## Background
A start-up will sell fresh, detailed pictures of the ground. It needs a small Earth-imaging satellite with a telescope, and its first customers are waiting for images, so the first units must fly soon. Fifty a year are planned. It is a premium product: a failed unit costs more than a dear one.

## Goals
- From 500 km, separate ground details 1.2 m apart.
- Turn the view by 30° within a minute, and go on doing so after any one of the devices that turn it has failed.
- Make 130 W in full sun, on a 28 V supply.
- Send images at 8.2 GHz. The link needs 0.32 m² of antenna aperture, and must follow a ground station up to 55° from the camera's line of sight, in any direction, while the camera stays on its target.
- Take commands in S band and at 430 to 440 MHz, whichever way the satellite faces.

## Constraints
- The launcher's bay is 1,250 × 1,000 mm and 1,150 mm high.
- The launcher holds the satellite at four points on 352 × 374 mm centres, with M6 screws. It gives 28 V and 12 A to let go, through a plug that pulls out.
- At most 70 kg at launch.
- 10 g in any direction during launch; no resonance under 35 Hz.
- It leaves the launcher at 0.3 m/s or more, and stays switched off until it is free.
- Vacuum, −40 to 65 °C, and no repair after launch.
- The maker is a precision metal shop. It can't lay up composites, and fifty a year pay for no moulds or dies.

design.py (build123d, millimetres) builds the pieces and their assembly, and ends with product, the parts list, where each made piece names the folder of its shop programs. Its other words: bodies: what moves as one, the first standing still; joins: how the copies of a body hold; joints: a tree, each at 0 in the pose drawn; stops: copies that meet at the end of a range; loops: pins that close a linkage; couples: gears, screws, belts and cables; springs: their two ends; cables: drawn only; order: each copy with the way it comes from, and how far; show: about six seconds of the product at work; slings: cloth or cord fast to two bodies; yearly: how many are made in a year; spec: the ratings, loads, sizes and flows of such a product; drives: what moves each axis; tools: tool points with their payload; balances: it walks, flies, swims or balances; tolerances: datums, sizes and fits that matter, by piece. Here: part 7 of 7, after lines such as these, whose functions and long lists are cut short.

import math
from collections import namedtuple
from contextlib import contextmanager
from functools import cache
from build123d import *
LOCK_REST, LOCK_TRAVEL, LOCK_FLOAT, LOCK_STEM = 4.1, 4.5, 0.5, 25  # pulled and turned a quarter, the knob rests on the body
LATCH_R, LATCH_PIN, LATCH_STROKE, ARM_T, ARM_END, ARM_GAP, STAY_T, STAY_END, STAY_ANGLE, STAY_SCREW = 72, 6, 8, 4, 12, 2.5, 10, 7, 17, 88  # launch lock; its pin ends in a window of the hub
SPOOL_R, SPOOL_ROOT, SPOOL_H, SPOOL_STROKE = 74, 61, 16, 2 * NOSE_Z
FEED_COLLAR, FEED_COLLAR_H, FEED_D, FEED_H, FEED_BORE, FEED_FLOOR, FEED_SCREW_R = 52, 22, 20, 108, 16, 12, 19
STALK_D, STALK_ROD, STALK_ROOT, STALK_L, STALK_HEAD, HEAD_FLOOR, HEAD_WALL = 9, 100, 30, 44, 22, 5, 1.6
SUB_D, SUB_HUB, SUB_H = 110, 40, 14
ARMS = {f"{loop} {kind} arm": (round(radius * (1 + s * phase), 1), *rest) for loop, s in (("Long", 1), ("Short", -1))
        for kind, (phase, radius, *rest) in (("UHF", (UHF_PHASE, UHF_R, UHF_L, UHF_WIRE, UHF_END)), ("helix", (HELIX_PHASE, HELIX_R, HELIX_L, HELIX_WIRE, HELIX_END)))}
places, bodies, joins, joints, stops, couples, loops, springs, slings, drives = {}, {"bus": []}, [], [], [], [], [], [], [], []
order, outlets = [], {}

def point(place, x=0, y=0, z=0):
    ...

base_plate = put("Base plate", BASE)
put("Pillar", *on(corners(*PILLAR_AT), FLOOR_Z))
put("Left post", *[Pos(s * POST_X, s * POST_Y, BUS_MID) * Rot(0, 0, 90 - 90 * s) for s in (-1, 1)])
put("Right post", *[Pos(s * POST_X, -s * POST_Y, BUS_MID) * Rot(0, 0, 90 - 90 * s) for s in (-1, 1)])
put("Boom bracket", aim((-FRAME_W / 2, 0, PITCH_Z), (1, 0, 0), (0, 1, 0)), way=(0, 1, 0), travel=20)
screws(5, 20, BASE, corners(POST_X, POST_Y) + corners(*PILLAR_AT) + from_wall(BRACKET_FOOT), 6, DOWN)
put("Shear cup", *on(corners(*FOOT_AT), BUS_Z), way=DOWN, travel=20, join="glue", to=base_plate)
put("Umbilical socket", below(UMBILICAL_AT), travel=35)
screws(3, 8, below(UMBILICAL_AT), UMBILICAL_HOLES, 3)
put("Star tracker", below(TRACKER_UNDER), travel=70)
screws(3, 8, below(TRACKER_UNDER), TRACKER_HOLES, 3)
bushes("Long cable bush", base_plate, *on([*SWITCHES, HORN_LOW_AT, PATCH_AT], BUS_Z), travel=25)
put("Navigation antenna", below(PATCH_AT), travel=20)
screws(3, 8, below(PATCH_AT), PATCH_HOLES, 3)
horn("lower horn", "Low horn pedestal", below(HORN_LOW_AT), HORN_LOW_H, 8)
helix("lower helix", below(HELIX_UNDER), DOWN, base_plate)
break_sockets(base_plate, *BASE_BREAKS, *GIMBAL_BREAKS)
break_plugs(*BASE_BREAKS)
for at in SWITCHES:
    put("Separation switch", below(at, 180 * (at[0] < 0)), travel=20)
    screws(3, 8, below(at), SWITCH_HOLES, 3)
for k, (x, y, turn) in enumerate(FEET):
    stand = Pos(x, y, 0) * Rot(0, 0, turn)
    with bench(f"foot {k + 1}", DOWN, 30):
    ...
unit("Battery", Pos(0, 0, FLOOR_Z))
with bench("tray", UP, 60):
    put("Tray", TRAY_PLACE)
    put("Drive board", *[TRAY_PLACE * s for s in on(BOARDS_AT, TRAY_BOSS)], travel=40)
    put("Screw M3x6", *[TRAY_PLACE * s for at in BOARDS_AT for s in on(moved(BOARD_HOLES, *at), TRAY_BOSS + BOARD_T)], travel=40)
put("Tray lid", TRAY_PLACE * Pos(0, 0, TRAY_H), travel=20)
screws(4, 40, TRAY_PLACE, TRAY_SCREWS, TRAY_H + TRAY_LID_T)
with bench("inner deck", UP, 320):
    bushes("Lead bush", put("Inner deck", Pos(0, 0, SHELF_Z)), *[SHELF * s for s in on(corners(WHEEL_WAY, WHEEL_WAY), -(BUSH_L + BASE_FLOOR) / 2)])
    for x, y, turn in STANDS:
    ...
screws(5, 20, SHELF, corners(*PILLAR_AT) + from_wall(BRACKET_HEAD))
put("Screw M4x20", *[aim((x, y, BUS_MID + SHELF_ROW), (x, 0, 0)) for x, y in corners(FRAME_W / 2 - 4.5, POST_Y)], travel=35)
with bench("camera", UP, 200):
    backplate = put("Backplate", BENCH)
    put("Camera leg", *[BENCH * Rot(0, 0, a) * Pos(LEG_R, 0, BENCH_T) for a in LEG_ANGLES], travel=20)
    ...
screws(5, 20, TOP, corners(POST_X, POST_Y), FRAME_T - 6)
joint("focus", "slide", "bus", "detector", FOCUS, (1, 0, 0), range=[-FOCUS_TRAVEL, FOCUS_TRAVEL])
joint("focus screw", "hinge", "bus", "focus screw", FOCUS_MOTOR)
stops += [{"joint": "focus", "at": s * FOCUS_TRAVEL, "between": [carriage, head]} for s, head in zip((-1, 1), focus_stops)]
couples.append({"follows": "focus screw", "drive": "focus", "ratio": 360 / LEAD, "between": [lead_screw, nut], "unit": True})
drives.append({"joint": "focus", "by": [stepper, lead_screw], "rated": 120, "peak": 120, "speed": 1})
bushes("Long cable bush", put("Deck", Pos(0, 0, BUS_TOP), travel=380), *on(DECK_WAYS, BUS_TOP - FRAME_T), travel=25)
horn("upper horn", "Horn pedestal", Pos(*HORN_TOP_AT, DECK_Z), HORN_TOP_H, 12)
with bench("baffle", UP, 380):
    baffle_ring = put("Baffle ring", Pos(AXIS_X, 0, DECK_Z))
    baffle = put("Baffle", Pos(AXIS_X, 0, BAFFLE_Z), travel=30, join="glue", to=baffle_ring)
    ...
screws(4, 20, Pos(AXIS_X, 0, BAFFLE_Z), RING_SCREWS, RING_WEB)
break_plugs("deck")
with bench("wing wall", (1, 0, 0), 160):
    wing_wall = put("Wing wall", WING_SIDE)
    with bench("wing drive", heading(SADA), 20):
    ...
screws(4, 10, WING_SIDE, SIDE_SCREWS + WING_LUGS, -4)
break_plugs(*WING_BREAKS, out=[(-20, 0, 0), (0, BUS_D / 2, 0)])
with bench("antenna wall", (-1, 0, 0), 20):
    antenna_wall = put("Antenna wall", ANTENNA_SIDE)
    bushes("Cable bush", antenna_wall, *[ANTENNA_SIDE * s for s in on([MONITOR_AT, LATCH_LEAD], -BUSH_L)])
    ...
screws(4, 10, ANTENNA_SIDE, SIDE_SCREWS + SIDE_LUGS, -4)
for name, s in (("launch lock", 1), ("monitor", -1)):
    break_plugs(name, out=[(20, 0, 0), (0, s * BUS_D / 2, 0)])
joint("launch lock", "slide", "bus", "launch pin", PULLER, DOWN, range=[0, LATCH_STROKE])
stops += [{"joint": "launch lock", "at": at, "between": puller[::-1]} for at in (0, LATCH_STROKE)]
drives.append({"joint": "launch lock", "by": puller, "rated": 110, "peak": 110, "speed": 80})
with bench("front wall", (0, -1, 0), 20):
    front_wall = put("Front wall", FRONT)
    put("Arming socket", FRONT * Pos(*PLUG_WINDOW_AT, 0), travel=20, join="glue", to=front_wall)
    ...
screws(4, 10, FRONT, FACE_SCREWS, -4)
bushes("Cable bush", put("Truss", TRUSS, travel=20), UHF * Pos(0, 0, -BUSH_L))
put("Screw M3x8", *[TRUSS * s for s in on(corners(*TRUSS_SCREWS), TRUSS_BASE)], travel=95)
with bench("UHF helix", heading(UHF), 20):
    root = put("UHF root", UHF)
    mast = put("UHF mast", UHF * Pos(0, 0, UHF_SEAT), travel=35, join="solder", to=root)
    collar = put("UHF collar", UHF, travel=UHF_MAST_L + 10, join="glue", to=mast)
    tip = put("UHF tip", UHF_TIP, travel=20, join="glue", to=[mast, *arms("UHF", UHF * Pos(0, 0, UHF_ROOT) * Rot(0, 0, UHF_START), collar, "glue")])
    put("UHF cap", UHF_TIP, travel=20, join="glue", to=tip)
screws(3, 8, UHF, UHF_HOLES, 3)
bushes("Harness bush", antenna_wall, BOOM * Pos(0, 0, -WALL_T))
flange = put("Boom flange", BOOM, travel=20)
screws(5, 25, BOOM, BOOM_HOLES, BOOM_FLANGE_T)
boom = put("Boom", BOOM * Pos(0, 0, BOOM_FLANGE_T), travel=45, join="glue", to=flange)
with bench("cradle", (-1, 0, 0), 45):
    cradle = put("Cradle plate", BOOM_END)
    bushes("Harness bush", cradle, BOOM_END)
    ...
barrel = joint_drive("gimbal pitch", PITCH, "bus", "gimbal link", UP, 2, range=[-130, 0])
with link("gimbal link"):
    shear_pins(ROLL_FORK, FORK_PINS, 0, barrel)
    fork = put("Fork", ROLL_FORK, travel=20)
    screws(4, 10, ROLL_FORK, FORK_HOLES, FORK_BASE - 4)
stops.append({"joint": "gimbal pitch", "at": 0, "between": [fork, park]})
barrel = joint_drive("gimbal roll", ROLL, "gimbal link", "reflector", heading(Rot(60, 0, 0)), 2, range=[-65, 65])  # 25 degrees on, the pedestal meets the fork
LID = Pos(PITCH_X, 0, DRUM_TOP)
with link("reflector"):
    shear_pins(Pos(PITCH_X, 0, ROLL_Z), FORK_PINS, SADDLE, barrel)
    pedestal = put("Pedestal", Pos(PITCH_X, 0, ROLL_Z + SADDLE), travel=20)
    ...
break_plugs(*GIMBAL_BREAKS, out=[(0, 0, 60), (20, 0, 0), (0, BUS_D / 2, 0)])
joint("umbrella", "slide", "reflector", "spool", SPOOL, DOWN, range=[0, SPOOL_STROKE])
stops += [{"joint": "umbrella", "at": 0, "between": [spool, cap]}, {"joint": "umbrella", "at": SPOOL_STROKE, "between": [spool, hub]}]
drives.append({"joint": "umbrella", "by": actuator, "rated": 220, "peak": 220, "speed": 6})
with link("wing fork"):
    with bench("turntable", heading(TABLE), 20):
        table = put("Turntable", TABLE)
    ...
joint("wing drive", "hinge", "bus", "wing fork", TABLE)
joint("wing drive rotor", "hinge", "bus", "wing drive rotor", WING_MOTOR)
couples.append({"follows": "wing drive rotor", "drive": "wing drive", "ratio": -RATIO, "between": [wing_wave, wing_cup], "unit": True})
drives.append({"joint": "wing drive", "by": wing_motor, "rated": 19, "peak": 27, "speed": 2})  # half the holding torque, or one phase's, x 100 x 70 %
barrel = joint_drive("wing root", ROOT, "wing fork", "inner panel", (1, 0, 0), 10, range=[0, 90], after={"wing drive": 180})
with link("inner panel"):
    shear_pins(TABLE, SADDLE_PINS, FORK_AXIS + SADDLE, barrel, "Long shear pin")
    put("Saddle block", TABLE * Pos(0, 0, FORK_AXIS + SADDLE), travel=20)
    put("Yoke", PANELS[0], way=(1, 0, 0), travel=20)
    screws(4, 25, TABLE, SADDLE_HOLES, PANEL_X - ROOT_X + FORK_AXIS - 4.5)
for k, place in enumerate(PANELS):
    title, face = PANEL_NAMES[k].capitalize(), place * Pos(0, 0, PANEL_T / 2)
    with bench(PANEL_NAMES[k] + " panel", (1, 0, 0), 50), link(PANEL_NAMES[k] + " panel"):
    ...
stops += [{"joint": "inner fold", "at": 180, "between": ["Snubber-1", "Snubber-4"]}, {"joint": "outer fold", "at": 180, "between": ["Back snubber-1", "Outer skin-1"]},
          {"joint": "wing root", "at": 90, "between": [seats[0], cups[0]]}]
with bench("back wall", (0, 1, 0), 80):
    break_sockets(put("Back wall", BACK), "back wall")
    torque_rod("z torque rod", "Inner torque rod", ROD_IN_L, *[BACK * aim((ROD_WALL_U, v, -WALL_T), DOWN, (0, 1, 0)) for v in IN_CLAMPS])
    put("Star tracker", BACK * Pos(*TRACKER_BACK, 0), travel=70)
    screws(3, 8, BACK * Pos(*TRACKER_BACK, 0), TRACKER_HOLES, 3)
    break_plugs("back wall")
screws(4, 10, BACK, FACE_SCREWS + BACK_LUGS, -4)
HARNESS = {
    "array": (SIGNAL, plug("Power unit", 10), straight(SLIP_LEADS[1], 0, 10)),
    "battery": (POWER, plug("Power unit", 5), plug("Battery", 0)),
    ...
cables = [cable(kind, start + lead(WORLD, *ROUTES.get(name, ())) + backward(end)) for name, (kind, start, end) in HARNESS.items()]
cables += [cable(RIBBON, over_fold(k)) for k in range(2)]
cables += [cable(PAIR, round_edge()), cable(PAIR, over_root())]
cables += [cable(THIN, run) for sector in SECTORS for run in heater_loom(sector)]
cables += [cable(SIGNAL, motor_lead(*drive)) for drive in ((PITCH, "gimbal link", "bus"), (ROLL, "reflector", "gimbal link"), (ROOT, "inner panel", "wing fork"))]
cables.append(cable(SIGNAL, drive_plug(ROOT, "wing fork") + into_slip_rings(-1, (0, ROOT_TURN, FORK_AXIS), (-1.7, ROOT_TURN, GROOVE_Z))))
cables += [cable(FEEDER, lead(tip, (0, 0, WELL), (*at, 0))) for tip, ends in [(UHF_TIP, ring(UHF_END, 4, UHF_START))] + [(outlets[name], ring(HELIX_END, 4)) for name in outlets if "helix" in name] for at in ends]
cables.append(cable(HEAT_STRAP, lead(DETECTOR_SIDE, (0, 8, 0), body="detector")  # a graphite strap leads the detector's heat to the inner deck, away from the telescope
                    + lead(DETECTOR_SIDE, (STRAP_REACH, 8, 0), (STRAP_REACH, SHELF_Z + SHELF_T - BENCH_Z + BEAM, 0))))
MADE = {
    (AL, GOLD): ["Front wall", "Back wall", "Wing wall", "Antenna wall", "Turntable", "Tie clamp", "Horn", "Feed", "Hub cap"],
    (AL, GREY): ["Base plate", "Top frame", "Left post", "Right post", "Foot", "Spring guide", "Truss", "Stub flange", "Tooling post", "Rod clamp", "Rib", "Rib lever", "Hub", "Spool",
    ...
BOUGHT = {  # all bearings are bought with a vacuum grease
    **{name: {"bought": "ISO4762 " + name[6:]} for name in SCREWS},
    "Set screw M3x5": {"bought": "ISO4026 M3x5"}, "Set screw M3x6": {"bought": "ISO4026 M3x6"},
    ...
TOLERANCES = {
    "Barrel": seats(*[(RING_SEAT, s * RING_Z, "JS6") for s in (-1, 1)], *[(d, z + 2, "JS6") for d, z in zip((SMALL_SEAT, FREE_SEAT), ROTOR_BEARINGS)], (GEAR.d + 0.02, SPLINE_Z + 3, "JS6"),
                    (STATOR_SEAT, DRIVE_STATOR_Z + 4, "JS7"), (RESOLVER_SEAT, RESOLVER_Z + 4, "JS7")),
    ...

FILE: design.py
product = {
    "name": "Optical imaging microsatellite", "yearly": 50,
    "pieces": {**{name: {"folder": name.lower().replace(" ", "_").replace("-", "_"), "material": material, "finish": finish} for (material, finish), names in MADE.items() for name in names}, **BOUGHT},
    "bodies": bodies, "joins": joins, "joints": joints, "stops": stops, "couples": couples, "loops": loops, "springs": springs, "slings": slings, "drives": drives, "cables": cables, "order": order,
    "tools": [{"on": "Subreflector cover-1", "at": point(LID, z=FEED_H + STALK_L + STALK_HEAD + SUB_H), "payload_kg": 0}],  # the gimbal only points the beam, and carries nothing more
    "tolerances": TOLERANCES,
    "balances": True,
    "show": [{"move": {"gimbal pitch": -30, "gimbal roll": 35, "wing drive": 40, "focus": 2, "wheel 1": 720, "wheel 2": 720, "wheel 3": -720, "wheel 4": 720}, "seconds": 1.5},
             {"move": {"gimbal pitch": 0, "gimbal roll": 0, "wing drive": 0, "focus": 0, **{name: LOCK_TRAVEL for name in bodies if " lock " in name}}, "seconds": 1},
             {"move": {"inner fold": 180, "outer fold": 180, "umbrella": SPOOL_STROKE}, "seconds": 2},
             {"move": {"wing drive": 180}, "seconds": 1},
             {"move": {"wing root": 90, "launch lock": LATCH_STROKE}, "seconds": 1}],
    "spec": {"grams": 55000, "volts": 28, "watts": 130, "celsius": [-40, 65], "hot": {f"{name}-{k + 1}": 30 for name in ("Heater", "Backplate heater") for k in range(len(places[name]))}},
}
for name in (*ARMS, "Hinge spring"):
    product["pieces"][name]["flexible"] = True
